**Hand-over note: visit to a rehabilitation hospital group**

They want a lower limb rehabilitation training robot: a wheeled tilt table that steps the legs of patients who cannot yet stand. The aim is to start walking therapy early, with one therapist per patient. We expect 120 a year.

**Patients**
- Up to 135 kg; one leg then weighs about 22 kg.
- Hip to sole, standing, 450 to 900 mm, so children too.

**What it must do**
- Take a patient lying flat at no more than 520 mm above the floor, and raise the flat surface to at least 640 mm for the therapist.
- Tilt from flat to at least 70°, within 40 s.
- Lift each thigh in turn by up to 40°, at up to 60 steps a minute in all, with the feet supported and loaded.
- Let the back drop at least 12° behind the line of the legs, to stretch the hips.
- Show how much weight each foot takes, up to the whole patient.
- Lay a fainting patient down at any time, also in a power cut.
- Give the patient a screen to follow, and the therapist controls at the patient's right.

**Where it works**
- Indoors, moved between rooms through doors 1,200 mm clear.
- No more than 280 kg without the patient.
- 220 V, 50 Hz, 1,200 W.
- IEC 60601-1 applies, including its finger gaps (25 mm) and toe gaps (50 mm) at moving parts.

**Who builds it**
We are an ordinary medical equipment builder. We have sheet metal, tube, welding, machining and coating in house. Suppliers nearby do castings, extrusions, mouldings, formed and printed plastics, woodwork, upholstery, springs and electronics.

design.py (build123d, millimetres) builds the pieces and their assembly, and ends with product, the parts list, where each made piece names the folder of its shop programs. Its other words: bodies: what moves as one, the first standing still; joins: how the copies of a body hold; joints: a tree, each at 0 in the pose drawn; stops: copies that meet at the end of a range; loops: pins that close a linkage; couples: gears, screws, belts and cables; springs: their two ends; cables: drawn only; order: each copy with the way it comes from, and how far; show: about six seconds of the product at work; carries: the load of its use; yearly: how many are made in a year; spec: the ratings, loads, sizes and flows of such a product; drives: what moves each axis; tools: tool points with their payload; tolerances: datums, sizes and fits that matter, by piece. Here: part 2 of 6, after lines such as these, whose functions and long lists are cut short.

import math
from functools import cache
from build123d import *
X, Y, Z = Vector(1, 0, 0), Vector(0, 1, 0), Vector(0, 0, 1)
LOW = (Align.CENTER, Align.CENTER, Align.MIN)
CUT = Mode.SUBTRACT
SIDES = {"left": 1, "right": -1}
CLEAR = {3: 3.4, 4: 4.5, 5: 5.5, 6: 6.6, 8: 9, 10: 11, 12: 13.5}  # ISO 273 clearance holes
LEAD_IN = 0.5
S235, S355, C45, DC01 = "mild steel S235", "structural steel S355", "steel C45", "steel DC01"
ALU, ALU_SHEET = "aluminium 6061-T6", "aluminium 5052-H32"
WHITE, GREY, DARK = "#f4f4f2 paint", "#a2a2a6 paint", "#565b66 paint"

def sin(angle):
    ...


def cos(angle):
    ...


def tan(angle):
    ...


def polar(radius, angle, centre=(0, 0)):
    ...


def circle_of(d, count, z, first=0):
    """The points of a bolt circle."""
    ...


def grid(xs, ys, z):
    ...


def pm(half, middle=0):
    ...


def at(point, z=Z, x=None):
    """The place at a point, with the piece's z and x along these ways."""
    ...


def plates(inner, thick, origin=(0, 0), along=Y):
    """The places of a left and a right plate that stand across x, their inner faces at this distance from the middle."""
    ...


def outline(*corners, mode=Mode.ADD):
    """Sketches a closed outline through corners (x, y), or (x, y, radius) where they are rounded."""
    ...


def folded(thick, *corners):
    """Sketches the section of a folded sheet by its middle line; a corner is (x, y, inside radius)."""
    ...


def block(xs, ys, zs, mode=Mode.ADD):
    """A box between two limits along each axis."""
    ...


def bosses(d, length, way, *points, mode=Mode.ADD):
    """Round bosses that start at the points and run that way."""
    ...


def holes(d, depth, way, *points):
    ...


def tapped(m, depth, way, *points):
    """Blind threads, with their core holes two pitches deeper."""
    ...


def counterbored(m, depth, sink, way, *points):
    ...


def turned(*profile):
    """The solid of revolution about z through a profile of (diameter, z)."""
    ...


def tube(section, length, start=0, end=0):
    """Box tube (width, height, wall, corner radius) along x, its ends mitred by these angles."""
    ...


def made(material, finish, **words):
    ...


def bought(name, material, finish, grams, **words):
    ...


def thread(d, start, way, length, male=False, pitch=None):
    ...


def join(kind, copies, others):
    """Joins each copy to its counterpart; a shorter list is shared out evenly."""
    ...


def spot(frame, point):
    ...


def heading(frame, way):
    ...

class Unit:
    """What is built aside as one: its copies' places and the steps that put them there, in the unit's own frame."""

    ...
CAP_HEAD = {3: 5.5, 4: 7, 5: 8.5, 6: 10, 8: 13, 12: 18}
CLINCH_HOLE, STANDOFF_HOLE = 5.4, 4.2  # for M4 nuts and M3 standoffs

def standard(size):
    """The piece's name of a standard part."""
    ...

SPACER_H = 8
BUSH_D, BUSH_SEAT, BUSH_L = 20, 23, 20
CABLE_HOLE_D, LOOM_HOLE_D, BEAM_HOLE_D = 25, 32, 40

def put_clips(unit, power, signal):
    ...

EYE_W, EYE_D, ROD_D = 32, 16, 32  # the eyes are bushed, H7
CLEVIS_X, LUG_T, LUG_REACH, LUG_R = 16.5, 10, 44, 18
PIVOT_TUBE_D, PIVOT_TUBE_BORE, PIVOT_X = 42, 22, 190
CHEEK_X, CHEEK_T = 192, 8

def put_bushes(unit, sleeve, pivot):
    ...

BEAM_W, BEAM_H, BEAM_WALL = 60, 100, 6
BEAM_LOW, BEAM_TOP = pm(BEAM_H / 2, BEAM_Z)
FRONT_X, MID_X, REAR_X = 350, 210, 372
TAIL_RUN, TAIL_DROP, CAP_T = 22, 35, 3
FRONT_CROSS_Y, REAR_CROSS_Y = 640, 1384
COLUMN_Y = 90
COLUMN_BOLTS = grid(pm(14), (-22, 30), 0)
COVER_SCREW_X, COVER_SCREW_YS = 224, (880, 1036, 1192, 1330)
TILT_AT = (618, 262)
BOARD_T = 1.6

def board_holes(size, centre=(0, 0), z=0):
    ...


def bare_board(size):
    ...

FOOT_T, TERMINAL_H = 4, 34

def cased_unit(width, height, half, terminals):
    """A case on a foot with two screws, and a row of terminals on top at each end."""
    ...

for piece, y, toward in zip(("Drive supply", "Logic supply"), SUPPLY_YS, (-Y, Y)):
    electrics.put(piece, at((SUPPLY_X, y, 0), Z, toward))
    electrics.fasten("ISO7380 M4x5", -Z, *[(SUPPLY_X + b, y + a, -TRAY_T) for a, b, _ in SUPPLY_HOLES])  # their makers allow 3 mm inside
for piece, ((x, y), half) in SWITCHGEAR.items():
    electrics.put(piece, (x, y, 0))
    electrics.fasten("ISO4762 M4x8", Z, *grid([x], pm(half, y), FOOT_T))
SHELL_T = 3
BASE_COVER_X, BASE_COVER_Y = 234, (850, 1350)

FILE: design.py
HUMP_X, HUMP_Y, HUMP_H, HUMP_R, HUMP_DRAFT = 208, (1102, 1316), 27.5, 16, 8


def base_cover_form(skin, below=0):
    """What the base cover encloses, grown by a skin."""
    with BuildPart() as form:
        with BuildSketch(Plane.XY.offset(skin)):
            with Locations((0, sum(HUMP_Y) / 2)):
                inset = (SHELL_T - skin) / cos(HUMP_DRAFT) + skin * tan(HUMP_DRAFT)
                RectangleRounded(2 * (HUMP_X - inset), HUMP_Y[1] - HUMP_Y[0] - 2 * inset, HUMP_R - inset)
        extrude(amount=HUMP_H, taper=HUMP_DRAFT)
        fillet(form.edges().group_by(Axis.Z)[-1], 4 + skin)
        block(pm(BASE_COVER_X + below), (BASE_COVER_Y[0] - below, BASE_COVER_Y[1] + below), (-10 + skin, skin))
        fillet(form.faces().filter_by(Plane.XY).sort_by(Axis.Z)[1].inner_wires()[0].edges(), 9 - skin)
    return form.part


@made("ABS", "#f4f4f2 plastic")
def make_base_cover():
    with BuildPart() as cover:
        add(base_cover_form(SHELL_T))
        add(base_cover_form(0), mode=CUT)
        holes(CLEAR[4], SHELL_T, Z, *grid(pm(COVER_SCREW_X), COVER_SCREW_YS, 0))
    return cover.part


# ---------------------------------------------------------------- Column, console and screen arm

COLUMN_X, COLUMN_W, COLUMN_D, COLUMN_WALL, COLUMN_TOP = -FRONT_X, 60, 100, 3, 1112
COLUMN_FACE, COLUMN_FRONT = COLUMN_X + COLUMN_W / 2, COLUMN_Y - COLUMN_D / 2
COLUMN_FOOT_T = 12
STRIP_X, STRIP_W, STRIP_T, STRIP_ZS = 13, 26, 1.5, [340 + 205 * k for k in range(4)]
GRILLE_Z, GRILLE_PITCH, GRILLE_HOLE = 868, (9, 7.5), 4.5
CONSOLE, CONSOLE_Z, CONSOLE_END = (60, 60, 3, 5), 1082, -537
CONSOLE_LOW, CONSOLE_TOP = pm(CONSOLE[1] / 2, CONSOLE_Z)
END_SCREWS = grid(pm(15), (-19, 0, 19), 0)
RISER, RISER_Y, BOOM, BOOM_Z, BOOM_END = (50, 40, 3, 5), -505, (60, 40, 3, 5), 1540, 72
BOOM_MITRE = math.degrees(math.atan2(BOOM[0], RISER[0]))
GUSSET_T = 6
SHELF_T, SHELF_X, SHELF_Y, SHELF_SCREW_YS = 2, -450, (-256, 36), (-190, -20)
PANEL_Y, PANEL_SLOPE, PANEL_KNEE_Z, PANEL_RUN = -236, 17, 1008, 163
BRACKET_T, BRACKET_W, VESA = 4, 130, grid(pm(50), pm(50), 0)  # VESA MIS-D 100
PANEL_CABLE_Y = PANEL_Y + BRACKET_W / 2 + CABLE_HOLE_D
SCREEN_AT, SCREEN_LEAN, VESA_T = (36, -460, BOOM_Z), 6, 4
POD, POD_AT, POD_TURN, POD_WALL = (112, 192, 35), (110, 1012), 32, 2.5
POD_PLACE = at((COLUMN_FACE, *POD_AT), X, (0, cos(POD_TURN), sin(POD_TURN)))
POD_BOLTS, POD_CABLE = ((-15, 35, 0), (-32, -40, 0)), (-20, -2, 0)
WHITE_LEAD_AT = (-28, 16)
CAP_H, CAP_PLUG, CAP_SCREW_Z, STOP_WELL = 8, 20, COLUMN_TOP - 10, 16
# Two buttons on the operator's side, clear of all that moves, work only while they are held. No actuator runs without the run button.
# The lowering button lays a fainting patient down from any height, on the battery, also with the mains off, the stop pressed or the boards dead.
BUTTON_D, BUTTON_TRAVEL, BUTTON_Y, BUTTON_ZS = 22, 3, COLUMN_Y - 22, {"run button": 965, "lowering button": 905}


@made(S235, WHITE)
def make_column():
    """Stands at its height in the room, about its own middle."""
    face, front = COLUMN_W / 2, -COLUMN_D / 2
    on_face = lambda p: (face, spot(POD_PLACE, p)[1] - COLUMN_Y, spot(POD_PLACE, p)[2])
    with BuildPart() as column:
        with Locations(at((0, 0, BEAM_TOP), Y, Z)):
            add(tube((COLUMN_W, COLUMN_D, COLUMN_WALL, 5), COLUMN_TOP - BEAM_TOP))
        holes(3, COLUMN_WALL, Y, *[(STRIP_X, front, z) for z in STRIP_ZS])
        holes(LOOM_HOLE_D, COLUMN_WALL, Y, (0, front, CONSOLE_Z))
        holes(GRILLE_HOLE, COLUMN_WALL, -X, *[(face, GRILLE_PITCH[0] * (k - 4 + row % 2 / 2), GRILLE_Z + GRILLE_PITCH[1] * (row - 2.5)) for row in range(6) for k in range(9 - row % 2)])
        holes(3, COLUMN_WALL, -X, *map(on_face, POD_BOLTS))
        holes(CABLE_HOLE_D, COLUMN_WALL, -X, on_face(POD_CABLE))
        holes(CLEAR[3], COLUMN_WALL, X, *[(-face, y, CAP_SCREW_Z) for y in pm(34)])
        holes(BUTTON_D, COLUMN_WALL, X, *[(-face, BUTTON_Y - COLUMN_Y, z) for z in BUTTON_ZS.values()])  # M22 x 1
    return column.part


@made(S235, WHITE)
def make_column_foot():
    with BuildPart() as foot:
        with BuildSketch():
            RectangleRounded(COLUMN_W - 2 * COLUMN_WALL - 0.2, COLUMN_D - 2 * COLUMN_WALL - 0.2, 4)
            with Locations((0, 4)):
                Circle(LOOM_HOLE_D / 2, mode=CUT)
        extrude(amount=COLUMN_FOOT_T)
        holes(8, COLUMN_FOOT_T, Z, *COLUMN_BOLTS)
    return foot.part


@made(DC01, WHITE)
def make_column_strip():
    with BuildPart() as strip:
        with BuildSketch():
            with Locations((0, (STRIP_ZS[0] + STRIP_ZS[-1]) / 2)):
                RectangleRounded(STRIP_W, STRIP_ZS[-1] - STRIP_ZS[0] + 80, 3)
        extrude(amount=STRIP_T)
        holes(CLEAR[3], STRIP_T, Z, *grid([0], STRIP_ZS, 0))
    return strip.part


@made(S235, WHITE)
def make_console_arm():
    """Along x from its free end; y points to the patient's right."""
    half = CONSOLE[0] / 2
    with BuildPart() as arm:
        add(tube(CONSOLE, COLUMN_FRONT - CONSOLE_END))
        holes(LOOM_HOLE_D, CONSOLE[2], -Z, (RISER_Y - CONSOLE_END, 0, half))
        holes(CABLE_HOLE_D, CONSOLE[2], Z, (PANEL_CABLE_Y - CONSOLE_END, 0, -half))
        holes(3, CONSOLE[2], Y, *[(y - CONSOLE_END, -half, half - 11) for y in SHELF_SCREW_YS])
    return arm.part


END_INSERT_T = 6


@made(S235, WHITE)
def make_console_insert():
    with BuildPart() as insert:
        with BuildSketch():
            RectangleRounded(*[CONSOLE[0] - 2 * CONSOLE[2] - 0.2] * 2, 3)
            SlotOverall(38, 14, rotation=90, mode=CUT)
        extrude(amount=END_INSERT_T)
        holes(4, END_INSERT_T, Z, *END_SCREWS)
    return insert.part


@made(S235, WHITE)
def make_console_cover():
    with BuildPart() as cover:
        with BuildSketch():
            RectangleRounded(*CONSOLE[:2], CONSOLE[3])
        extrude(amount=CAP_T)
        holes(CLEAR[4], CAP_T, Z, *END_SCREWS)
    return cover.part


@made(S235, WHITE)
def make_riser():
    return tube(RISER, BOOM_Z - CONSOLE_TOP, end=-BOOM_MITRE)


@made(S235, WHITE)
def make_screen_boom():
    return tube(BOOM, BOOM_END - COLUMN_X, start=90 - BOOM_MITRE)


@made(S235, WHITE)
def make_gusset():
    with BuildPart() as gusset:
        with BuildSketch():
            outline((0, 0), (95, 0), (95, 3), (3, 50), (0, 50))
        extrude(amount=GUSSET_T / 2, both=True)
    return gusset.part


STUB, STUB_L = (50, 50, 3, 5), SCREEN_AT[1] - VESA_T / cos(SCREEN_LEAN) - RISER_Y - BOOM[1] / 2


@made(S235, WHITE)
def make_screen_stub():
    return tube(STUB, STUB_L, end=-SCREEN_LEAN)


@made(S235, WHITE)
def make_screen_plate():
    with BuildPart() as plate:
        with BuildSketch():
            RectangleRounded(118, 118, 5)
        extrude(amount=-VESA_T)
        holes(CLEAR[4], VESA_T, -Z, *VESA)
    return plate.part


@made(DC01, DARK)
def make_shelf():
    edge = COLUMN_FACE + SHELF_T / 2
    with BuildPart() as shelf:
        with BuildSketch(Plane.XZ.offset(-SHELF_Y[1])):
            folded(SHELF_T, (SHELF_X, SHELF_T / 2), (edge, SHELF_T / 2, 2), (edge, -19))
        extrude(amount=SHELF_Y[1] - SHELF_Y[0])
        fillet(shelf.edges().filter_by(Axis.Z).group_by(Axis.X)[0], 8)
        holes(CLEAR[3], SHELF_T, X, *[(COLUMN_FACE, y, -11) for y in SHELF_SCREW_YS])
    return shelf.part


PANEL_KNEE = (COLUMN_FACE - BRACKET_T / 2, PANEL_KNEE_Z)
PANEL_UP = Vector(-sin(PANEL_SLOPE), 0, cos(PANEL_SLOPE))
PANEL_SEAT = at(Vector(PANEL_KNEE[0] - PANEL_RUN * cos(PANEL_SLOPE), 0, PANEL_KNEE_Z - PANEL_RUN * sin(PANEL_SLOPE)) + PANEL_UP * BRACKET_T / 2, PANEL_UP, -Y)


@made(S235, WHITE)
def make_panel_bracket():
    top = CONSOLE_LOW - BRACKET_T / 2
    with BuildPart() as bracket:
        with BuildSketch(Plane.XZ):
            folded(BRACKET_T, (COLUMN_FACE - 25, top), (PANEL_KNEE[0], top, 4), (*PANEL_KNEE, 4), polar(PANEL_RUN + 62, 180 + PANEL_SLOPE, PANEL_KNEE))
        extrude(amount=BRACKET_W / 2, both=True)
        with BuildSketch(Plane(PANEL_SEAT)):
            with Locations((0, 52)):
                SlotOverall(180, 26, rotation=90)
            with Locations(*VESA):
                Circle(CLEAR[4] / 2)
        extrude(amount=-BRACKET_T, mode=CUT)
    return bracket.part


PANEL, PANEL_DISPLAY, PANEL_BACK, PANEL_RIM = (470, 276, 10), (410, 230), (300, 150, 20), (30, 40)


def panel_back():
    with BuildPart() as back:
        for z, size in ((0, PANEL_BACK), (12, (400, 222, 16)), (PANEL_RIM[0], PANEL)):
            with BuildSketch(Plane.XY.offset(z)):
                RectangleRounded(*size)
        loft()
    return back.part


@bought("medical touch panel computer 18.5 inch, 470 x 276 x 40, 24 V 60 W, VESA 100", "PC-ABS", "#3b3c44 plastic", 4200, threads=[thread(4, p, Z, 8) for p in VESA])
def make_operator_panel():
    with BuildPart() as seams:
        add(panel_back())
        with Locations((0, 0, 1)):
            add(panel_back(), mode=CUT)
        with BuildSketch():
            with GridLocations(PANEL[0], 60, 2, 3):
                Rectangle(PANEL[0] - PANEL_BACK[0] - 20, 2)
        extrude(amount=PANEL_RIM[0] - 2, mode=Mode.INTERSECT)
    with BuildPart() as panel:
        add(panel_back())
        extrude(panel.faces().sort_by(Axis.Z)[-1], amount=PANEL_RIM[1] - PANEL_RIM[0])
        add(seams.part, mode=CUT)
        block(*[pm(size / 2) for size in PANEL_DISPLAY], (PANEL_RIM[1] - 0.5, PANEL_RIM[1]), CUT)
        with BuildSketch():  # seam of the service cover
            RectangleRounded(270, 130, 12)
            RectangleRounded(267, 127, 10.5, mode=CUT)
        extrude(amount=0.6, mode=CUT)
        holes(4, 8, Z, *VESA)
    return panel.part


SCREEN_W, SCREEN_H, SCREEN_DROP = 650, 385, 22
MOUNT_SCREWS, VIDEO_PLUG, SUPPLY_PLUG = grid(pm(56), pm(66), 0), (-60, -100, 30), (156, -122, 10)  # a plug's point is where its lead leaves it


@bought("curved monitor 29 inch, 24 V 40 W, VESA 100", "ABS", "#464247 plastic", 5400, threads=[thread(4, p, Z, 8) for p in VESA + MOUNT_SCREWS])
def make_patient_screen():
    half, edge, low = SCREEN_W / 2, 88, -SCREEN_H / 2 - SCREEN_DROP
    with BuildPart() as screen:
        for share, back in ((0, 40), (0.25, 21), (0.5, 15), (0.75, 21), (1, 40)):
            with BuildSketch(Plane.XZ.offset(-low - share * SCREEN_H)):
                with BuildLine():
                    ThreePointArc((-half, edge), (0, edge - 32), (half, edge))
                    Line((half, edge), (half, edge - 14))
                    ThreePointArc((half, edge - 14), (0, back), (-half, edge - 14))
                    Line((-half, edge - 14), (-half, edge))
                make_face()
        loft()
        with BuildSketch():
            RectangleRounded(142, 156, 20)
        extrude(amount=45)
        with BuildSketch():  # recesses for the sockets and for the stand
            with Locations((0, -100)):
                SlotOverall(240, 34)
            with Locations((0, -152)):
                SlotOverall(230, 50)
        extrude(amount=38, mode=CUT)
        block(pm(11), pm(22, -152), (30, 48), CUT)
        holes(7, 66, Z, (-240, low + 38, 0))
        with Locations(at(VIDEO_PLUG, -X)):  # the plugs of its two leads are drawn with it
            add(turned((0, 0), (9, 0), (11, 14), (18, 18, 2), (18, 46, 2), (0, 46)))
        with Locations(SUPPLY_PLUG):
            add(turned((0, 0), (8, 0), (12, 10, 2), (12, 34), (0, 34)))
        block((-half - 12, 45 - half), (low - 10, low), (edge - 20, edge + 14))  # receiver on the lower corner
        block((-half - 12, -half), (low, low + 42), (edge - 20, edge + 14))
        holes(4, 8, Z, *VESA, *MOUNT_SCREWS)
    return screen.part


@made("PA12", "#f4f4f2 plastic")
def make_column_cap():
    inner = (COLUMN_W - 2 * COLUMN_WALL - 0.6, COLUMN_D - 2 * COLUMN_WALL - 0.6)
    with BuildPart() as cap:
        with BuildSketch():
            RectangleRounded(COLUMN_W, COLUMN_D, 5)
        extrude(amount=CAP_H)
        fillet(cap.edges().group_by(Axis.Z)[-1], 3)
        with BuildSketch():
            RectangleRounded(*inner, 3)
        extrude(amount=-CAP_PLUG)
        chamfer(cap.edges().group_by(Axis.Z)[0], 1)
        block(pm(inner[0] / 2 - 3), pm(26), (-CAP_PLUG, CAP_H - STOP_WELL - 3), CUT)
        for y in pm(36):
            block((-8, inner[0] / 2 - 3), pm(7, y), (-CAP_PLUG, CAP_H - 4), CUT)
        holes(38, STOP_WELL, -Z, (0, 0, CAP_H))
        holes(22.3, CAP_PLUG, -Z, (0, 0, 0))  # IEC 60947 panel hole
        holes(2.2, 12, X, *[(-inner[0] / 2, y, CAP_SCREW_Z - COLUMN_TOP) for y in pm(34)])
    return cap.part


STOP = "emergency stop 22 mm, head 30, twist release, 2 NC"


@bought(STOP, "PA6", "#d9d9d6 plastic", 22, threads=[thread(22, (0, 0, 0), -Z, 13, male=True, pitch=1.5)])
def make_stop_body():
    return turned((0, -13), (22, -13), (22, 0), (29.5, 0), (29.5, 11, 1.2), (18.3, 11), (18.3, 5), (0, 5))


@bought(STOP, "PC", "#d9232b plastic", 12)
def make_stop_button():
    return turned((0, 10), (18, 10), (18, 22), (26, 27), (30, 30), (30, 39, 4), (0, 39))


@bought("contact blocks 2 NC 10 A on their fixing ring, for a 22 mm stop button", "PA6", "black plastic", 30, threads=[thread(22, (0, 0, 0), -Z, 10, pitch=1.5)])
def make_stop_contacts():
    with BuildPart() as contacts:
        add(turned((0, -16), (29, -16), (29, 0), (22, 0), (22, -10), (0, -10)))
        block(pm(10), pm(19), (-44, -16))
        holes(6.5, 3, Z, *grid(pm(5), pm(14), -44))
    return contacts.part


BUTTON, BUTTON_DEPTH, BUTTON_TAB = "panel push button 22 mm, momentary, flush, 5 A", 30, 7


@bought(BUTTON, "stainless steel 304", "stainless steel", 28.8, threads=[thread(BUTTON_D, (0, 0, 0), -Z, 16, male=True, pitch=1)])
def make_push_button_body():
    with BuildPart() as body:
        add(turned((0, -BUTTON_DEPTH), (20, -BUTTON_DEPTH), (20, -16), (BUTTON_D, -16), (BUTTON_D, 0), (25, 0), (25, 1.4), (23.4, 2.2), (17.2, 2.2), (17.2, -0.4 - BUTTON_TRAVEL), (0, -0.4 - BUTTON_TRAVEL)))
        for x in (-5.5, 0, 5.5):
            block(pm(0.25, x), pm(1.4), (-BUTTON_DEPTH - BUTTON_TAB, -BUTTON_DEPTH))
    return body.part


@bought(BUTTON, "stainless steel 304", "stainless steel", 4.8)
def make_push_button():
    return turned((0, -0.3), (17, -0.3), (17, 2.5, 0.25), (0, 2.5))


@bought("alarm loudspeaker, 50 across, 8 ohm 1 W, with a self-adhesive rim", "zinc steel", "black", 37)
def make_loudspeaker():
    return turned((0, -16), (25, -16), (25, -8.5), (39, -8.5), (44, -1.5), (50, -1.5), (50, 0), (44, 0), (18, -7), (0, -5))


POD_PLATE_T, POD_TAB, POD_SCREW_Z = 3, POD[1] / 2 - POD_WALL - 0.2, 13
CORE_BOARD, STANDOFF_H = (84, 140), 8


@made(DC01, WHITE)
def make_pod_plate():
    middle = POD_TAB - POD_PLATE_T / 2
    with BuildPart() as plate:
        with BuildSketch(Plane.YZ):
            folded(POD_PLATE_T, (-middle, 21), (-middle, POD_PLATE_T / 2, POD_PLATE_T), (middle, POD_PLATE_T / 2, POD_PLATE_T), (middle, 21))
        extrude(amount=20, both=True)
        with BuildSketch():
            RectangleRounded(POD[0] - 2 * POD_WALL - 1, 2 * (POD_TAB - 2 * POD_PLATE_T - 1), 8)
        extrude(amount=POD_PLATE_T)
        holes(CLEAR[3], POD_PLATE_T, Z, *POD_BOLTS)
        holes(CABLE_HOLE_D, POD_PLATE_T, Z, POD_CABLE)
        holes(STANDOFF_HOLE, POD_PLATE_T, Z, *board_holes(CORE_BOARD))
        for side in SIDES.values():
            holes(3, POD_PLATE_T, -side * Y, (0, side * POD_TAB, POD_SCREW_Z))
    return plate.part


@made("PA12", "#f4f4f2 plastic")
def make_pod_shell():
    with BuildPart() as shell:
        with BuildSketch():
            RectangleRounded(*POD[:2], 12)
        extrude(amount=POD[2])
        fillet(shell.edges().group_by(Axis.Z)[-1], 5)
        offset(amount=-POD_WALL, openings=shell.faces().sort_by(Axis.Z)[0])
        for side in SIDES.values():
            holes(CLEAR[3], POD_WALL, -side * Y, (0, side * POD[1] / 2, POD_SCREW_Z))
        holes(9, POD_WALL, Y, (WHITE_LEAD_AT[0], -POD[1] / 2, WHITE_LEAD_AT[1]))
    return shell.part


@made("FR4", "green")
def make_core_board():
    return bare_board(CORE_BOARD)


mast = Unit("column", "base")
column = mast.put("Column", (COLUMN_X, COLUMN_Y, 0))
join("weld", mast.put("Column foot", (COLUMN_X, COLUMN_Y, BEAM_TOP), way=-Z, travel=30), column)
console = mast.put("Console arm", at((COLUMN_X, CONSOLE_END, CONSOLE_Z), Z, Y), way=-Y)
join("weld", mast.put("Console insert", at((COLUMN_X, CONSOLE_END, CONSOLE_Z), Y), way=-Y, travel=20), console)
riser = mast.put("Riser", at((COLUMN_X, RISER_Y, CONSOLE_TOP), Y, Z), way=Z)
boom = mast.put("Screen boom", at((COLUMN_X, RISER_Y, BOOM_Z), Y, X), way=Z)
stub = mast.put("Screen stub", at((SCREEN_AT[0], RISER_Y + BOOM[1] / 2, BOOM_Z), X, Y), way=Y)
SCREEN_PLACE = at(SCREEN_AT, (0, cos(SCREEN_LEAN), sin(SCREEN_LEAN)), -X)
for these, those in ((console, column), (riser, console), (boom, riser), (stub, boom), (mast.put("Screen plate", SCREEN_PLACE), stub)):
    join("weld", these, those)
gussets = mast.put("Gusset", at((COLUMN_X + 20, COLUMN_FRONT, CONSOLE_LOW), X, -Y), way=-Y - Z)
join("weld", gussets, column), join("weld", gussets, console)
gussets = mast.put("Gusset", *[at((COLUMN_X + RISER[0] / 2, y, BOOM_Z - BOOM[0] / 2), Y, X) for y in pm(12, RISER_Y)], way=X - Z)
join("weld", gussets, riser), join("weld", gussets, boom)
join("weld", mast.put("Panel bracket", (0, PANEL_Y, 0), way=-Z), console)
join("press", mast.put("Cable bush", at((COLUMN_X, PANEL_CABLE_Y, CONSOLE_LOW), -Z), travel=20), console)
join("glue", mast.put("Loudspeaker", at((COLUMN_FACE - COLUMN_WALL, COLUMN_Y, GRILLE_Z), X), path=[(-15, 0, 0), (0, 0, 300)]), column)
for name, z in BUTTON_ZS.items():
    mast.put_unit(at((COLUMN_X - COLUMN_W / 2, BUTTON_Y, z), -X, Z), "Push button body", ("Push button", name), way=-X, travel=50)
mast.put("Column strip", at((COLUMN_X + STRIP_X, COLUMN_FRONT, 0), -Y))
mast.fasten("ISO7380 M3x5", -Y, *[(COLUMN_X + STRIP_X, COLUMN_FRONT - STRIP_T, z) for z in STRIP_ZS])
mast.put("Console cover", at((COLUMN_X, CONSOLE_END, CONSOLE_Z), -Y))
mast.fasten("ISO7380 M4x8", -Y, *[(COLUMN_X + x, CONSOLE_END - CAP_T, CONSOLE_Z + z) for x, z, _ in END_SCREWS])
mast.put("Shelf", (0, 0, CONSOLE_TOP))
mast.fasten("ISO7380 M3x5", X, *[(COLUMN_FACE + SHELF_T, y, CONSOLE_TOP - 11) for y in SHELF_SCREW_YS])

stop = Unit("stop button", "base", Pos(COLUMN_X, COLUMN_Y, COLUMN_TOP))
STOP_SEAT = Pos(0, 0, CAP_H - STOP_WELL)
stop.put("Column cap", (0, 0, 0))
stop.put_unit(STOP_SEAT, "Stop body", ("Stop button", "stop button"), travel=40)
stop.put("Stop contacts", STOP_SEAT * Pos(0, 0, -3), way=-Z, travel=30)
mast.take(stop, Z, 80)
mast.fasten("TAPPING 2.9x13", -X, *[(COLUMN_X - COLUMN_W / 2, y, CAP_SCREW_Z) for y in pm(34, COLUMN_Y)])

pod = Unit("pod plate", "base", POD_PLACE)
pod_plate = pod.put("Pod plate", (0, 0, 0))
join("press", pod.put(standard(f"STANDOFF M3x{STANDOFF_H}"), *board_holes(CORE_BOARD), way=-Z, travel=15), pod_plate)
mast.take(pod, X, 40)
pod = Unit("pod", "base", POD_PLACE)
pod.fasten("ISO7380 M3x6", Z, *[(x, y, POD_PLATE_T) for x, y, _ in POD_BOLTS])
pod.put("Core board", (0, 0, STANDOFF_H), travel=40)
pod.fasten("ISO7380 M3x6", Z, *board_holes(CORE_BOARD, z=STANDOFF_H + BOARD_T))

pod.put("Pod shell", (0, 0, 0), travel=60)
for side in SIDES.values():
    pod.fasten("ISO7380 M3x6", side * Y, (0, side * POD[1] / 2, POD_SCREW_Z))
mast.steps += pod.steps

screens = Unit("screens", "base")
PANEL_PLACE = Pos(0, PANEL_Y, 0) * PANEL_SEAT
screens.put("Operator panel", PANEL_PLACE, way=(-cos(PANEL_SLOPE), 0, -sin(PANEL_SLOPE)), travel=300)
screens.fasten("ISO7380 M4x10", -PANEL_UP, *[spot(PANEL_PLACE, (x, y, -BRACKET_T)) for x, y, _ in VESA])
screens.put("Patient screen", SCREEN_PLACE)
screens.fasten("ISO7380 M4x10", heading(SCREEN_PLACE, -Z), *[spot(SCREEN_PLACE, (x, y, -VESA_T)) for x, y, _ in VESA])
screens.fasten("ISO7380 M4x5", heading(SCREEN_PLACE, -Z), *[spot(SCREEN_PLACE, p) for p in MOUNT_SCREWS])  # of the mount's cover


# ---------------------------------------------------------------- Lift arm: it tilts on the base, and the table turns on its far end

TILT, TILT_MOST, TILT_STOP = 50, 80, 82  # as drawn; the end of the range; the hard stop
# The tilt pivot lies so far under the pan that the flat table leaves 25 for fingers (IEC 60601-1) over the base, the links and the lugs.
TILT_PIVOT, LIFT_PIVOT, HIP_AT, BACK_PIVOT = (252, -144), (540, -130), (785, -40), (926, -25)  # (s, n)
TABLE = Pos(0, *TILT_AT) * Rot(X=TILT) * Pos(0, -TILT_PIVOT[0], -TILT_PIVOT[1])
ARM_END = (LIFT_PIVOT[0] - TILT_PIVOT[0], LIFT_PIVOT[1] - TILT_PIVOT[1])
ARM_LOW, ARM_TOP, ARM_EYE_R, TAIL_REACH = -11, 60, 26, 90  # from the tilt pivot
HOOK_R, HOOK_ANGLE = 193, -115  # of its pin
HOOK_ARC, HOOK_W, HOOK_SWELL, SWELL_ANGLE = 182, 54, 30, -55  # the hook sweeps 50 above the floor, and widens toward its root
CRANK_R, CRANK_ANGLE = 90, 55
HOOK_PIN, CRANK_PIN = polar(HOOK_R, HOOK_ANGLE, TILT_PIVOT), polar(CRANK_R, CRANK_ANGLE, LIFT_PIVOT)
LIFT_ANCHOR = (130, -62)
LINK_X, LINK_T, LINK_CLIP = 120, 15, (415, -135)  # the signal loom's clip
LIFT_WEB_T, LIFT_WEB_N = 4, 17  # its underside, from the tilt pivot
LIFT_WEB_X, LIFT_WEB_CLIP = (CLEVIS_X + LUG_T + LINK_X) / 2, (95, 440, TILT_PIVOT[1] + LIFT_WEB_N)  # the power loom's clip


@made(S355, WHITE)
def make_lift_plate():
    """Its hook takes the tilt actuator, its crank the lift actuator. Its tail meets the front cross beam just beyond upright, where the load is over centre."""
    hook, crank, tip = polar(HOOK_R, HOOK_ANGLE), polar(CRANK_R, CRANK_ANGLE, ARM_END), polar(CRANK_R + LUG_R, CRANK_ANGLE, ARM_END)
    inside, beam = HOOK_ARC - HOOK_W / 2, FRONT_CROSS_Y - BEAM_W / 2 - TILT_AT[0]
    with BuildPart() as plate:
        with BuildSketch() as shape:
            Circle(ARM_EYE_R)
            outline((0, ARM_LOW), (ARM_END[0] + 20, ARM_LOW, 30), *[(*polar(16, CRANK_ANGLE + turn, tip), 15) for turn in pm(90)], (ARM_END[0] - 10, ARM_TOP, 20), (120, ARM_TOP, 200), (0, ARM_EYE_R))
            SlotArc(CenterArc((0, 0), HOOK_ARC, HOOK_ANGLE, -HOOK_ANGLE, mode=Mode.PRIVATE), HOOK_W)
            outline((inside - HOOK_SWELL, 0), polar(inside, SWELL_ANGLE), polar(HOOK_ARC, SWELL_ANGLE), (HOOK_ARC, 0))
            fillet(shape.vertices().filter_by(lambda v: abs(v.Y - ARM_LOW) < 0.01 and 100 < v.X < ARM_END[0] - 40), 16)
            with Locations(Location((0, 0), -TILT_STOP)):
                outline((-ARM_EYE_R, 0), (-ARM_EYE_R - 4, -TAIL_REACH, 8), (beam, -TAIL_REACH, 4), (beam, 0))
            with Locations((0, 0), ARM_END):
                Circle(PIVOT_TUBE_D / 2 + 0.15, mode=CUT)
            with Locations(hook, crank):
                Circle(EYE_D / 2, mode=CUT)
        extrude(amount=LUG_T)
    return plate.part


@made(S355, WHITE)
def make_lift_link():
    """A slim bar, coped to both pivot tubes, that stands out beyond neither."""
    r, cope = PIVOT_TUBE_D / 2, 12
    with BuildPart() as link:
        with BuildSketch():
            outline((cope, ARM_END[1] - r), (ARM_END[0] - cope, ARM_END[1] - r), (ARM_END[0] - cope, r), (cope, r))
            with Locations((0, 0), ARM_END):
                Circle(r, mode=CUT)
        extrude(amount=LINK_T)
        holes(5, LINK_T, Z, Vector(LINK_CLIP) - Vector(TILT_PIVOT))
    return link.part


@made(S355, WHITE)
def make_lift_web():
    """Between plate, link and both pivot tubes: it takes the lift actuator's thrust out toward the bushes."""
    r = PIVOT_TUBE_D / 2
    ends = math.sqrt(r ** 2 - LIFT_WEB_N ** 2), ARM_END[0] - math.sqrt(r ** 2 - (LIFT_WEB_N - ARM_END[1]) ** 2)
    with BuildPart() as web:
        block(pm(LINK_X - LIFT_WEB_X), ends, (0, LIFT_WEB_T))
        holes(5, LIFT_WEB_T, Z, (LIFT_WEB_CLIP[0] - LIFT_WEB_X, LIFT_WEB_CLIP[1] - TILT_PIVOT[0], 0))
    return web.part


lift = Unit("lift arm", "lift arm", TABLE)
sleeves = lift.put("Pivot tube", at((0, *TILT_PIVOT), X), at((0, *LIFT_PIVOT), X))
for side, plate_place, link_place in zip(SIDES.values(), plates(CLEVIS_X, LUG_T, TILT_PIVOT), plates(LINK_X, LINK_T, TILT_PIVOT)):
    ribs = [lift.put(piece, place, way=side * X, travel=200)[0] for piece, place in (("Lift plate", plate_place), ("Lift link", link_place))]
    lift_web = lift.put("Lift web", (side * LIFT_WEB_X, TILT_PIVOT[0], LIFT_WEB_CLIP[2]))
    for rib in ribs:
        join("weld", [rib], sleeves)
    join("weld", lift_web, ribs + sleeves)
put_bushes(lift, sleeves[:1], TILT_PIVOT)
put_bushes(lift, sleeves[1:], LIFT_PIVOT)
put_clips(lift, at(LIFT_WEB_CLIP, -Z, -X), at((LINK_X + LINK_T, *LINK_CLIP), X, Z))

# ---------------------------------------------------------------- Leg frame

PAN_T, PAN_TOP, PAN_S, TAPER_S, FOOT_HALF = 8, -90, (34, 644), 150, 176.5
PAN_LOW, CHEEK_S = PAN_TOP - PAN_T, 50
CHEEK_TOP, BRACKET_N, KNEE_N, KNEE_S = -28, -155, -45, (627, 733)
BARREL, BARREL_R, SPIGOT_D, HIP_BOLT = 100, 24, 90, 38
TAPER = math.degrees(math.atan2(CHEEK_X - FOOT_HALF, TAPER_S - PAN_S[0]))
COVER_S, COVER_SLANT = (12, 618), 10
COVER_SCREWS, END_SCREW_X, END_SCREW_N = ((215, -62), (440, -62)), 160, -71
END_OUT, END_SCREW_S = Vector(0, -cos(COVER_SLANT), -sin(COVER_SLANT)), COVER_S[0] - END_SCREW_N * tan(COVER_SLANT)
LEAD_NOTCH, LEAD_NOTCH_R, LEAD_NOTCH_ANGLE = 10, 49, 200  # the motor's lead passes here as the hip drive goes in
KNEE_SCREW_SS = (660, 715)
HIP_TUBE, HIP_TUBE_AT = (40, 40, 3, 5), (850, -102)
PLATE_LOW = HIP_TUBE_AT[1] - HIP_TUBE[1] / 2 - 6
SPAR, ANCHOR_TUBE_X, ANCHOR_TUBE_S, PAN_EARTH = (40, 40, 2.5, 5), 172, 65, (-84, 612)
BACK_ANCHOR = (HIP_TUBE_AT[0] + HIP_TUBE[0] / 2 + LUG_REACH, HIP_TUBE_AT[1])
RAIL_X, RAIL_L, RAIL_W, RAIL_PITCH, RAIL_H = 130, 610, 15, 60, 28
RAIL_S, RAIL_N = PAN_S[0] + RAIL_L / 2, PAN_TOP - 2  # the rails lie in seats that are milled after welding, against their inner walls
RAIL_SEAT_X, RAIL_SEAT_S, RAIL_SEAT_R = (RAIL_X - RAIL_W / 2, RAIL_X + RAIL_W / 2 + 1), (PAN_S[0] - 10, PAN_S[0] + RAIL_L + 6), 5.5
RAIL_SCREW_SS = [RAIL_S + RAIL_PITCH * (k - 4.5) for k in range(10)]
TRACK_X, TRACK_S, TRACK_SCREW_SS, TRACK_DOWEL_SS = 62, (246, 614), (270, 430, 590), (350, 510)
LEVEL_AT, LEVEL_HALF = (-50, 452), 14
LEG_DECK_T, LEG_DECK_N = 4, -SHELL_T
PILLARS = grid(pm(60), (50, 108), PAN_TOP)
DECK_BRACKET, DECK_BRACKET_HOLE, DECK_BRACKET_SS = 30, 22, (125, 215)  # its legs and width; on the cheek, and on the side plate
AMPLIFIER_BOARD, AMPLIFIER_AT = (80, 60), (-63, 380)  # it lies lengthwise
AMPLIFIER_HOLES = [(x, s) for x, s, _ in board_holes(AMPLIFIER_BOARD[::-1], AMPLIFIER_AT)]
LOOM_HOLE_AT, JUNCTION_AT, JUNCTION_HALF = (-56, 596), (-50, 520), 30
# The hip section slides out of the leg frame on two runners. Each has a rail under it, which runs in two carriages that lie upside down on the pan.
RUNNER_T, HIP_OUT, RUNNER_CARRIAGE_SS = 15, 350, (435, 613)
RUNNER_X = CHEEK_X - 1.5 * RUNNER_T
CARRIAGE_W, CARRIAGE_HOLES = 34, grid(pm(13), pm(13), 0)
CARRIAGE_SEAT_X, CARRIAGE_SEAT_S = (RUNNER_X - CARRIAGE_W / 2, RUNNER_X + CARRIAGE_W / 2 + 1), (RUNNER_CARRIAGE_SS[0] - 35, RAIL_SEAT_S[1])
RUNNER_CARRIAGE_SCREWS = [(x + a, s + b, PAN_LOW) for x in pm(RUNNER_X) for s in RUNNER_CARRIAGE_SS for a, b, _ in CARRIAGE_HOLES]
LOCK_AT, LOCK_M, LOCK_L, LOCK_PAD = (565, -44), 12, 40, (40, 32, 12)


@made(S355, WHITE)
def make_side_plate():
    with BuildPart() as plate:
        with BuildSketch():
            outline((TAPER_S, PAN_LOW), (LIFT_PIVOT[0] - 30, PAN_LOW, 14), (LIFT_PIVOT[0] - 30, BRACKET_N, 12), (620, BRACKET_N, 12), (620, PLATE_LOW, 14),
                    (PAN_S[1], PLATE_LOW, 2), (PAN_S[1], KNEE_N, 2), (612, KNEE_N, 5), (612, CHEEK_TOP, 5), (TAPER_S, CHEEK_TOP))
            with Locations(LIFT_PIVOT):
                Circle(BUSH_D / 2, mode=CUT)
        extrude(amount=CHEEK_T)
        holes(4, CHEEK_T, Z, *[(*p, 0) for p in COVER_SCREWS])
        holes(CLEAR[LOCK_M], CHEEK_T, Z, (*LOCK_AT, 0))
    return plate.part


@made(S355, WHITE)
def make_lock_pad():
    """The runner's stop screws meet its ends; the right one holds the lock bolt."""
    with BuildPart() as pad:
        Box(*LOCK_PAD, align=LOW)
        Hole(LOCK_M / 2)
    return pad.part


@made(S355, WHITE)
def make_foot_cheek():
    with BuildPart() as cheek:
        with BuildSketch():
            outline((0, PAN_LOW), (TAPER_S - CHEEK_S, PAN_LOW), (TAPER_S - CHEEK_S, CHEEK_TOP, 10), (0, CHEEK_TOP))
        extrude(amount=CHEEK_T / 2, both=True)
    return cheek.part


@made(S355, WHITE)
def make_pan():
    gap = CLEVIS_X + LUG_T + 4.5
    with BuildPart() as pan:
        with BuildSketch():
            outline((-FOOT_HALF, PAN_S[0], 12), (FOOT_HALF, PAN_S[0], 12), (CHEEK_X, TAPER_S), (CHEEK_X, PAN_S[1]), (-CHEEK_X, PAN_S[1]), (-CHEEK_X, TAPER_S))
            outline((-98, 144, 6), (38, 144, 6), (38, 212), (gap, 212), (gap, 616, 6), (-gap, 616, 6), (-gap, 328), (-98, 328, 6), mode=CUT)  # lift arm and its actuator
            with Locations(LOOM_HOLE_AT):
                Circle(CABLE_HOLE_D / 2, mode=CUT)  # the looms pass here
        extrude(amount=PAN_T)
        with BuildSketch(Plane.XY.offset(PAN_T)):
            for xs, ss in ((RAIL_SEAT_X, RAIL_SEAT_S), (CARRIAGE_SEAT_X, CARRIAGE_SEAT_S)):
                with Locations(*[(x, sum(ss) / 2) for x in pm(sum(xs) / 2)]):
                    RectangleRounded(xs[1] - xs[0], ss[1] - ss[0], RAIL_SEAT_R)
        extrude(amount=RAIL_N - PAN_TOP, mode=CUT)
        holes(4, PAN_T, Z, *grid(pm(RAIL_X), RAIL_SCREW_SS, 0), (*PAN_EARTH, 0),
              *[(x, s + ds, 0) for (x, s), half in ((JUNCTION_AT, JUNCTION_HALF), (LEVEL_AT, LEVEL_HALF)) for ds in pm(half)])
        holes(CLEAR[4], PAN_T, Z, *[(x, s, 0) for x, s, _ in RUNNER_CARRIAGE_SCREWS])
        holes(CLEAR[6], PAN_T, Z, *grid([TRACK_X], TRACK_SCREW_SS, 0))
        holes(6, PAN_T, Z, *grid([TRACK_X], TRACK_DOWEL_SS, 0))  # H7
        holes(3, PAN_T, Z, *[(*p, 0) for p in AMPLIFIER_HOLES])
    return pan.part


@made(S355, WHITE)
def make_anchor_rib():
    low, toe = PAN_TOP - LIFT_ANCHOR[1], PAN_S[0] + 1 - LIFT_ANCHOR[0]
    with BuildPart() as rib:
        with BuildSketch():
            outline((toe, low), (12, low), (LUG_R, low + 6), (LUG_R, LUG_R, LUG_R), (-30, LUG_R, 30), (toe, low + 10))
            Circle(EYE_D / 2, mode=CUT)
        extrude(amount=LUG_T)
    return rib.part


@made(S235, WHITE)
def make_anchor_tube():
    """Under the pan: it takes the twist of the lift actuator's thrust out to the cheeks."""
    with BuildPart() as bar:
        add(tube(SPAR, 2 * ANCHOR_TUBE_X))
        holes(6, SPAR[2], -Z, *grid(pm(RAIL_X, ANCHOR_TUBE_X), [RAIL_SCREW_SS[0] - ANCHOR_TUBE_S], SPAR[1] / 2))  # room for the rails' first screws
    return bar.part


@made(S355, WHITE)
def make_cover_lug():
    """The cover's foot end is screwed to its edge."""
    inside = lambda n: (COVER_S[0] + SHELL_T / cos(COVER_SLANT) - n * tan(COVER_SLANT), n)
    with BuildPart() as lug:
        with BuildSketch():
            outline(inside(PAN_TOP), (CHEEK_S, PAN_TOP), (CHEEK_S - 8, END_SCREW_N + 9, 4), inside(END_SCREW_N + 9))
        extrude(amount=CHEEK_T / 2, both=True)
        tapped(4, 10, (-END_OUT.Y, -END_OUT.Z, 0), (END_SCREW_S - END_OUT.Y * SHELL_T, END_SCREW_N - END_OUT.Z * SHELL_T, 0))
    return lug.part


@made(S235, WHITE)
def make_deck_pillar():
    high = LEG_DECK_N - LEG_DECK_T - PAN_TOP
    with BuildPart() as pillar:
        Cylinder(7, high, align=LOW)
        tapped(4, 10, -Z, (0, 0, high))
    return pillar.part


@made(S235, WHITE)
def make_deck_bracket():
    """Its back is welded inside the frame; it reaches over the runner's tail."""
    middle = LEG_DECK_T / 2
    with BuildPart() as bracket:
        with BuildSketch(Plane.XZ):
            folded(LEG_DECK_T, (middle, -DECK_BRACKET), (middle, -middle, LEG_DECK_T), (DECK_BRACKET, -middle))
        extrude(amount=DECK_BRACKET / 2, both=True)
        holes(4, LEG_DECK_T, -Z, (DECK_BRACKET_HOLE, 0, 0))
    return bracket.part


legs = Unit("leg frame", "leg frame", TABLE)
pan = legs.put("Pan", (0, 0, PAN_LOW))
side_plates, cheeks, BRACKET_SCREWS = [], [], []
for side, place in zip(SIDES.values(), plates(CHEEK_X, CHEEK_T)):
    toward = Vector(-side * sin(TAPER), -cos(TAPER), 0)
    root, inward = Vector(side * CHEEK_X, TAPER_S, 0), Z.cross(toward) * -side
    side_plates += legs.put("Side plate", place, way=side * X)
    cheeks += legs.put("Foot cheek", at(root + toward * 0.2 - inward * CHEEK_T / 2, toward.cross(Z), toward), way=side * X)
    join("weld", legs.put("Lock pad", at((side * CHEEK_X, *LOCK_AT), -side * X), travel=30), side_plates[-1:])
    for wall, along, way in ((cheeks, toward * (TAPER_S - DECK_BRACKET_SS[0]), inward), (side_plates, Y * (DECK_BRACKET_SS[1] - TAPER_S), -side * X)):
        seat = at(root + along + Z * (LEG_DECK_N - LEG_DECK_T), Z, way)
        join("weld", legs.put("Deck bracket", seat, travel=40), wall[-1:])
        BRACKET_SCREWS.append(spot(seat, (DECK_BRACKET_HOLE, 0, LEG_DECK_T)))
for these, those in ((side_plates, pan), (cheeks, pan), (legs.put("Anchor rib", *plates(CLEVIS_X, LUG_T, LIFT_ANCHOR), way=Z), pan)):
    join("weld", these, those)
anchor_tube = legs.put("Anchor tube", (-ANCHOR_TUBE_X, ANCHOR_TUBE_S, PAN_LOW - SPAR[1] / 2), way=-Z)
join("weld", anchor_tube, pan)
join("weld", legs.put("Cover lug", *[at((x, 0, 0), X) for x in pm(END_SCREW_X)], way=Z) + legs.put("Deck pillar", *PILLARS), pan)
join("press", legs.put("Tube plug", *[at((side * ANCHOR_TUBE_X, ANCHOR_TUBE_S, PAN_LOW - SPAR[1] / 2), side * X) for side in SIDES.values()], travel=20), anchor_tube)

# ---------------------------------------------------------------- Leg length: rails, yoke and sprung foot sliders

RAIL = "profile rail guide 15, rail 610 long, with standard carriages"
DECK_N = RAIL_N + RAIL_H
SLIDER_SS, YOKE_S, YOKE_W, YOKE_SPAN = (190, 260), 356, 40, 62  # two carriages on each rail keep the yoke square under one foot's load
SLIDER_T, SLIDER_W, SLIDER_LUG_S = 8, 50, 292
POST_X, POST_T, POST_S, POST_TOP = 95, 10, (166, 214), 80
BASE_N, BASE_BOLT_S, BASE_DOWEL_S, BASE_BOLT_NS = (12, 80), 189, 204, (24, 68)
ROD_N, BRIDGE_N, BRIDGE_T, BRIDGE_X, BRIDGE_SINK = -30, -19, 8, 150, 3.5
FOOT_TRAVEL, SPRING_L, SPRING_D, SPRING_WIRE, SPRING_FREE = 100, 220, 40, 3.5, 280  # 79 to 210 N, a stress range of 320 MPa
BUMPER_D, BUMPER_T, CELL_L = 28, 8, 35
CELL_S = SLIDER_LUG_S + SLIDER_T + BUMPER_T
TOWER_Y, YOKE_BASE_T = (CELL_S + CELL_L - YOKE_S, 36), 12
LEG_LENGTH = (-25, 225)  # 400 to 650 from hip to sole with the spring pressed; 580 to 830 and 750 to 1000 with the hip section out


def rail_bar(length, play):
    w, waist = 7.5 + play, 5.5 + play
    half = [(w, -play), (w, 6.8), (waist, 8.7), (waist, 10.2), (w, 12), (w, 14.2 + play), (w - 0.8, 15 + play)]
    with BuildPart() as bar:
        with BuildSketch(Plane.XZ):
            outline(*half, *[(-x, z) for x, z in half[::-1]])
        extrude(amount=length / 2, both=True)
    return bar.part


@bought(RAIL, "bearing steel", "steel", 886)
def make_rail():
    with BuildPart() as rail:
        add(rail_bar(RAIL_L, 0))
        with Locations(*[(0, s - RAIL_S, 15) for s in RAIL_SCREW_SS]):
            CounterBoreHole(2.25, 3.75, 5.3)
    return rail.part


@bought(RAIL, "bearing steel", "steel", 180, threads=[thread(4, (x, y, RAIL_H), -Z, 5) for x, y, _ in CARRIAGE_HOLES])
def make_carriage():
    with BuildPart() as carriage:
        block(pm(CARRIAGE_W / 2), pm(19.7), (4.3, RAIL_H))
        block(pm(16.5), pm(30.7), (4.3, RAIL_H - 1.2))
        add(rail_bar(70, 0.15), mode=CUT)
        holes(4, 5, -Z, *[(x, y, RAIL_H) for x, y, _ in CARRIAGE_HOLES])
    return carriage.part


@made(S235, WHITE)
def make_slider_plate():
    with BuildPart() as plate:
        block(pm(SLIDER_W / 2), (SLIDER_SS[0] - 21, SLIDER_LUG_S + SLIDER_T), (0, SLIDER_T))
        holes(CLEAR[4], SLIDER_T, Z, *[(x, s + y, 0) for s in SLIDER_SS for x, y, _ in CARRIAGE_HOLES])
    return plate.part


@made(S235, WHITE)
def make_slider_post():
    tail = SLIDER_LUG_S + SLIDER_T
    with BuildPart() as post:
        with BuildSketch():
            outline((POST_S[0], DECK_N + 1, 4), (tail, DECK_N + 1), (tail, -22, 4), (POST_S[1], -22, 10), (POST_S[1], POST_TOP, 2), (POST_S[0], POST_TOP, 8))
        extrude(amount=POST_T)
        holes(CLEAR[8], POST_T, Z, *grid([BASE_BOLT_S], BASE_BOLT_NS, 0))
        holes(6, POST_T, Z, *grid([BASE_DOWEL_S], BASE_BOLT_NS, 0))  # H7
    return post.part


@made(S235, WHITE)
def make_slider_lug():
    half, low = SLIDER_W / 2, DECK_N + SLIDER_T - ROD_N
    with BuildPart() as lug:
        with BuildSketch():
            outline((-half, low), (half, low), (half, SPRING_D / 2, 8), (-half, SPRING_D / 2, 8))
            Circle(7, mode=CUT)
        extrude(amount=SLIDER_T / 2, both=True)
    return lug.part


YOKE_SCREWS = [(x, middle + y) for middle in pm(YOKE_SPAN / 2) for x, y, _ in CARRIAGE_HOLES]
BRIDGE_SCREWS, SLIDE_SCREW_YS = grid(pm(13), (-5, 28), 0), (-5, 17)
BRIDGE_HOLES = [(middle + x, y) for middle in pm(RAIL_X) for x, y, _ in BRIDGE_SCREWS] + [(TRACK_X, y) for y in SLIDE_SCREW_YS]
YOKE_DOWELS, YOKE_DOWEL_DEEP = grid(pm(13), [7], 0), 12  # they keep the bridge square on its blocks under one foot's load
YOKE_DOWEL_DRILL, YOKE_DOWEL_SEAT, YOKE_DOWEL_SLIP = 5.8, 5.98, 6.03  # pressed into the blocks, a slip fit in the bridge


@made(ALU, "aluminium")
def make_yoke_block():
    high = BRIDGE_N - DECK_N
    with BuildPart() as yoke:
        block(pm(YOKE_W / 2), pm(YOKE_SPAN / 2 + 20), (0, YOKE_BASE_T))
        block(pm(YOKE_W / 2), TOWER_Y, (0, high))
        counterbored(4, high, high - YOKE_BASE_T, -Z, *[(x, y, high) for x, y in YOKE_SCREWS])
        tapped(6, 14, -Z, *[(x, y, high) for x, y, _ in BRIDGE_SCREWS])
        tapped(10, 18, Y, (0, TOWER_Y[0], ROD_N - DECK_N))
        for d, deep in ((YOKE_DOWEL_SEAT, YOKE_DOWEL_DEEP), (YOKE_DOWEL_DRILL, YOKE_DOWEL_DEEP + 1)):
            holes(d, deep, -Z, *[(x, y, high) for x, y, _ in YOKE_DOWELS])
    return yoke.part


@made(S235, "zinc steel")
def make_yoke_bridge():
    """Laid on its dowels as a gauge, it spaces the blocks while they are tightened on their carriages."""
    with BuildPart() as bridge:
        with BuildSketch():
            with Locations((0, sum(TOWER_Y) / 2 + 1)):
                RectangleRounded(2 * BRIDGE_X, TOWER_Y[1] - TOWER_Y[0], 4)
        extrude(amount=BRIDGE_T)
        holes(7, BRIDGE_T, Z, *[(x, y, 0) for x, y in BRIDGE_HOLES])
        holes(12, BRIDGE_SINK, -Z, *[(x, y, BRIDGE_T) for x, y in BRIDGE_HOLES])
        holes(YOKE_DOWEL_SLIP, BRIDGE_T, Z, *[(middle + x, y, 0) for middle in pm(RAIL_X) for x, y, _ in YOKE_DOWELS])
    return bridge.part


@bought("in-line load cell 200 kg, 25 x 35, M10 socket and M10 stud, 2 mV/V", "stainless steel", "stainless steel", 110,
        threads=[thread(10, (0, 0, 0), Z, 18), thread(10, (0, 0, CELL_L), Z, 15, male=True)])
def make_load_cell():
    """Spring and bumpers bear on it alone, so it reads all that the foot presses along the table, through heel or toe."""
    return turned((10, 0), (25, 0, 0.5), (25, CELL_L, 0.5), (10, CELL_L), (10, CELL_L + 15), (0, CELL_L + 15), (0, 18), (10, 18))


SPRING_SEAT = -BUMPER_T - SLIDER_T - SPRING_L  # from the load cell's face
SLEEVE_END = -2 * BUMPER_T - SLIDER_T - FOOT_TRAVEL


@made(C45, "zinc steel", threads=[thread(10, (0, 0, 3), Z, 14, male=True)])
def make_spring_rod():
    """Its head seats the spring; its sleeve guides it, and carries the bumper that the standing foot lands on."""
    end = SPRING_SEAT - 8
    with BuildPart() as rod:
        add(turned((0, end), (SPRING_D - 1, end), (SPRING_D, end + LEAD_IN), (SPRING_D, SPRING_SEAT), (BUMPER_D, SPRING_SEAT), (BUMPER_D, SLEEVE_END - 1), (BUMPER_D - 2, SLEEVE_END),
                   (12.5, SLEEVE_END), (12.5, 0), (8, 0), (8, 3), (10, 3), (10, 16), (8, 17), (0, 17)))
        holes(4.2, 5, Z, *circle_of(20, 2, end))  # for a pin spanner
    return rod.part


@made("spring steel", "blackened steel")
def make_foot_spring():
    return turned(*[(d, z) for d, z in ((SPRING_D - 2 * SPRING_WIRE, 0), (SPRING_D, 0), (SPRING_D, SPRING_L), (SPRING_D - 2 * SPRING_WIRE, SPRING_L))])


@made("rubber", "black rubber")
def make_slider_bumper():
    return turned((12.2, 0), (BUMPER_D, 0), (BUMPER_D, BUMPER_T), (12.2, BUMPER_T))


TRACK = "electric linear track actuator 24 V 4 A, 4000 N, 8 mm/s, stroke 250, self-locking, with potentiometer"
TRACK_H, TRACK_THREAD = 46, 14


@bought(TRACK, "aluminium and zinc", "aluminium", 2600, threads=[thread(6, (0, s, 0), Z, TRACK_THREAD) for s in TRACK_SCREW_SS])
def make_track_actuator():
    with BuildPart() as track:
        block(pm(22), TRACK_S, (0, TRACK_H - 10))
        for ends in ((TRACK_S[0], YOKE_S + LEG_LENGTH[0] - 25), (YOKE_S + LEG_LENGTH[1] + 25, TRACK_S[1])):
            block(pm(22), ends, (0, TRACK_H + 20))  # gearbox and end cap
        fillet(track.edges().filter_by(Axis.Y).group_by(Axis.Z)[-1], 3)
        bosses(44, 100, -Y, (0, TRACK_S[0], 30))
        holes(6, TRACK_THREAD, Z, *grid([0], TRACK_SCREW_SS, 0))
        holes(6.05, TRACK_THREAD, Z, *grid([0], TRACK_DOWEL_SS, 0))
    return track.part


@bought(TRACK, "PA6-GF30", "black plastic", 210, threads=[thread(6, (0, y, BRIDGE_N - PAN_TOP), -Z, 14) for y in SLIDE_SCREW_YS])
def make_track_slide():
    with BuildPart() as slide:
        block(pm(25), pm(25), (TRACK_H - 22, BRIDGE_N - PAN_TOP))
        block(pm(22.2), pm(25), (0, TRACK_H - 9.9), CUT)
        holes(6, 14, -Z, *grid([0], SLIDE_SCREW_YS, BRIDGE_N - PAN_TOP))
    return slide.part


@bought("terminal block, 20 poles 12 A in two tiers, with plugs", "PA6", "#c9cbcf plastic", 90)
def make_junction():
    return cased_unit(24, 34, JUNCTION_HALF, 2)


@bought("damped tilt switch with two contacts: one opens 4 degrees above level, the other 3 degrees below", "PA6", "black plastic", 25)
def make_level_switch():
    return cased_unit(24, 20, LEVEL_HALF, 2)


@made("FR4", "green")
def make_amplifier_board():
    return bare_board(AMPLIFIER_BOARD)


join("press", legs.put("Cable bush", (*LOOM_HOLE_AT, PAN_TOP), travel=20), pan)
for piece, (x, s), half in (("Junction", JUNCTION_AT, JUNCTION_HALF), ("Level switch", LEVEL_AT, LEVEL_HALF)):
    legs.put(piece, (x, s, PAN_TOP))
    legs.fasten("ISO4762 M4x10", Z, *grid([x], pm(half, s), PAN_TOP + FOOT_T))
AMPLIFIER_PLACE = at((*AMPLIFIER_AT, PAN_TOP + SPACER_H), Z, Y)
legs.put("Board spacer", *[(*p, PAN_TOP) for p in AMPLIFIER_HOLES], travel=20)
legs.put("Amplifier board", AMPLIFIER_PLACE, travel=40)
legs.fasten("ISO4762 M3x16", Z, *[(*p, PAN_TOP + SPACER_H + BOARD_T) for p in AMPLIFIER_HOLES])
legs.put("Earth stud", (*PAN_EARTH, PAN_TOP), travel=20)
for hand, side in SIDES.items():
    x, slider = side * RAIL_X, f"{hand} slider"
    legs.put("Rail", (x, RAIL_S, RAIL_N))
    legs.fasten("ISO4762 M4x16", Z, *grid([x], RAIL_SCREW_SS, RAIL_N + 15 - 5.3))
    yoke_ss = pm(YOKE_SPAN / 2, YOKE_S)
    for s in (*SLIDER_SS, *yoke_ss)[::-1]:
        legs.put("Carriage", (x, s, RAIL_N), way=-Y, travel=s + 10, body="yoke" if s in yoke_ss else slider)
    tower = Unit(f"{hand} yoke block", "yoke", TABLE)
    yoke_block = tower.put("Yoke block", (x, YOKE_S, DECK_N))
    join("press", tower.put(standard("ISO2338 6x20"), *[(x + a, YOKE_S + b, BRIDGE_N - YOKE_DOWEL_DEEP) for a, b, _ in YOKE_DOWELS], travel=20), yoke_block)
    legs.take(tower, Z, 120)
    legs.fasten("ISO4762 M4x16", Z, *[(x + a, YOKE_S + b, DECK_N + YOKE_BASE_T) for a, b in YOKE_SCREWS], body="yoke", travel=70)
    face = at((x, CELL_S, ROD_N), Y)
    legs.put("Load cell", face, way=-Y, travel=30, body="yoke")
    weldment = Unit(slider, slider, TABLE)
    plate = weldment.put("Slider plate", (x, 0, DECK_N))
    post = weldment.put("Slider post", plates(POST_X, POST_T)[side < 0], way=-side * X)
    join("weld", post, plate)
    join("weld", weldment.put("Slider lug", at((x, SLIDER_LUG_S + SLIDER_T / 2, ROD_N), -Y), way=Z), plate + post)
    legs.take(weldment, Z, 150)
    legs.fasten("ISO4762 M4x12", Z, *[(x + a, s + b, DECK_N + SLIDER_T) for s in SLIDER_SS for a, b, _ in CARRIAGE_HOLES], body=slider)
    legs.put("Slider bumper", face * Pos(0, 0, -BUMPER_T), way=Z, travel=60, body="yoke")
    strut = Unit(f"{hand} spring", "yoke", TABLE)
    strut.put("Spring rod", face)
    strut.put("Slider bumper", face * Pos(0, 0, SLEEVE_END), travel=150)
    strut.put("Foot spring", face * Pos(0, 0, SPRING_SEAT), travel=260)
    legs.take(strut, path=[(0, -40, 0), (0, 0, 80)])
join("press", legs.put(standard("ISO2338 6x20"), *grid([TRACK_X], TRACK_DOWEL_SS, PAN_LOW), travel=20), pan)  # they take the thrust; the screws only hold the actuator down
legs.put_unit(Pos(TRACK_X, 0, PAN_TOP), "Track actuator", ("Track slide", "yoke", Pos(0, YOKE_S, 0)))
legs.fasten("ISO7380 M6x20", -Z, *grid([TRACK_X], TRACK_SCREW_SS, PAN_LOW))

# ---------------------------------------------------------------- Hip section: it carries the hip drives and the back

HIP_S, HIP_PAN_END, HIP_WALL_T = PAN_S[1] + 2, 826, 3
HIP_PAN_S, RUNNER_IN = HIP_S + HIP_WALL_T, RUNNER_X - RUNNER_T / 2
RUNNER_S, RUNNER_TOP, RUNNER_HEAD_S, RUNNER_SLOPE_S, RUNNER_SEAT_R = (54, 728), -10, 672, (650, 700), 6
RUNNER_SCREW_SS = [s + RUNNER_S[0] - PAN_S[0] for s in RAIL_SCREW_SS]
HIP_SETTINGS = (0, 180, HIP_OUT)  # at the middle one, the cross tube stands over the buffers
LOCK_HOLES, LOCK_HOLE_D, STOP_SPARE = [(LOCK_AT[0] - out, LOCK_AT[1]) for out in HIP_SETTINGS], 12.2, 0.2
RUNNER_STOPS = [(s + way * ((LOCK_PAD[0] + CAP_HEAD[8]) / 2 + STOP_SPARE), n) for (s, n), way in zip(LOCK_HOLES[::2], (1, -1))]
SERVO_X, SERVO_S, SERVO_HALF = 118, 704, 48
PAN_HOLE_X, PAN_HOLE_S, HIP_JUNCTION_AT, HIP_EARTH = 60, 742, (-60, 686), (30, 760)

@made(S355, WHITE)
def make_hip_plate():
    (s, n), half = HIP_AT, BARREL / 2
    with BuildPart() as plate:
        with BuildSketch():
            outline((HIP_S, PLATE_LOW, 2), (880, PLATE_LOW, 8), (BACK_PIVOT[0] + 26, -50, 30), (BACK_PIVOT[0] + 26, BACK_PIVOT[1] + 26, 26),
                    (BACK_PIVOT[0] - 26, BACK_PIVOT[1] + 26, 22), (BACK_PIVOT[0] - 26, -30, 8), (s + half, -30, 8), (s + half, n + half, BARREL_R), (s - half, n + half, BARREL_R),
                    (s - half, KNEE_N), (HIP_S, KNEE_N, 2))
            with Locations(HIP_AT):
                Circle(SPIGOT_D / 2 + 0.25, mode=CUT)  # the deep strip below it carries the back; the thin arch only seats the barrel cover
                with Locations(Location((0, 0), LEAD_NOTCH_ANGLE)):
                    SlotCenterPoint((LEAD_NOTCH_R / 2, 0), (LEAD_NOTCH_R, 0), LEAD_NOTCH, mode=CUT)
            with Locations(BACK_PIVOT):
                Circle(BUSH_D / 2, mode=CUT)
        extrude(amount=CHEEK_T)
        holes(6, CHEEK_T, Z, *grid(pm(HIP_BOLT, s), pm(HIP_BOLT, n), 0))
        tapped(4, 8, -Y, *[(k, KNEE_N, CHEEK_T / 2) for k in KNEE_SCREW_SS])
    return plate.part


@made(S355, WHITE)
def make_runner():
    """Its lower edge seats the rail. Pulled right out, its head stands over a buffer, and stops the table just below level."""
    (tail, head), under_panel = RUNNER_S, KNEE_N - 1
    with BuildPart() as runner:
        with BuildSketch():
            outline((tail, DECK_N), (RUNNER_HEAD_S, DECK_N, RUNNER_SEAT_R), (RUNNER_HEAD_S, PAN_LOW, 10), (RUNNER_HEAD_S - 10, PLATE_LOW, 4), (head, PLATE_LOW, 4), (head, under_panel, 2),
                    (RUNNER_SLOPE_S[1], under_panel, 8), (RUNNER_SLOPE_S[0], RUNNER_TOP, 20), (RUNNER_CARRIAGE_SS[1] - HIP_OUT, RUNNER_TOP, 100), (tail, -36, 4))
        extrude(amount=RUNNER_T)
        holes(LOCK_HOLE_D, RUNNER_T, Z, *[(*p, 0) for p in LOCK_HOLES])
        holes(8, RUNNER_T, Z, *[(*p, 0) for p in RUNNER_STOPS])
        tapped(4, 8, Y, *[(s, DECK_N, RUNNER_T / 2) for s in RUNNER_SCREW_SS])
    return runner.part


@made(S355, WHITE)
def make_runner_packer():
    """It joins the runner's head to the hip plate."""
    with BuildPart() as packer:
        with BuildSketch():
            outline(*[(s, n, 4) for s, n in ((HIP_PAN_S, PLATE_LOW + 8), (RUNNER_S[1], PLATE_LOW + 8), (RUNNER_S[1], KNEE_N - 1), (HIP_PAN_S, KNEE_N - 1))])
        extrude(amount=RUNNER_T)
    return packer.part
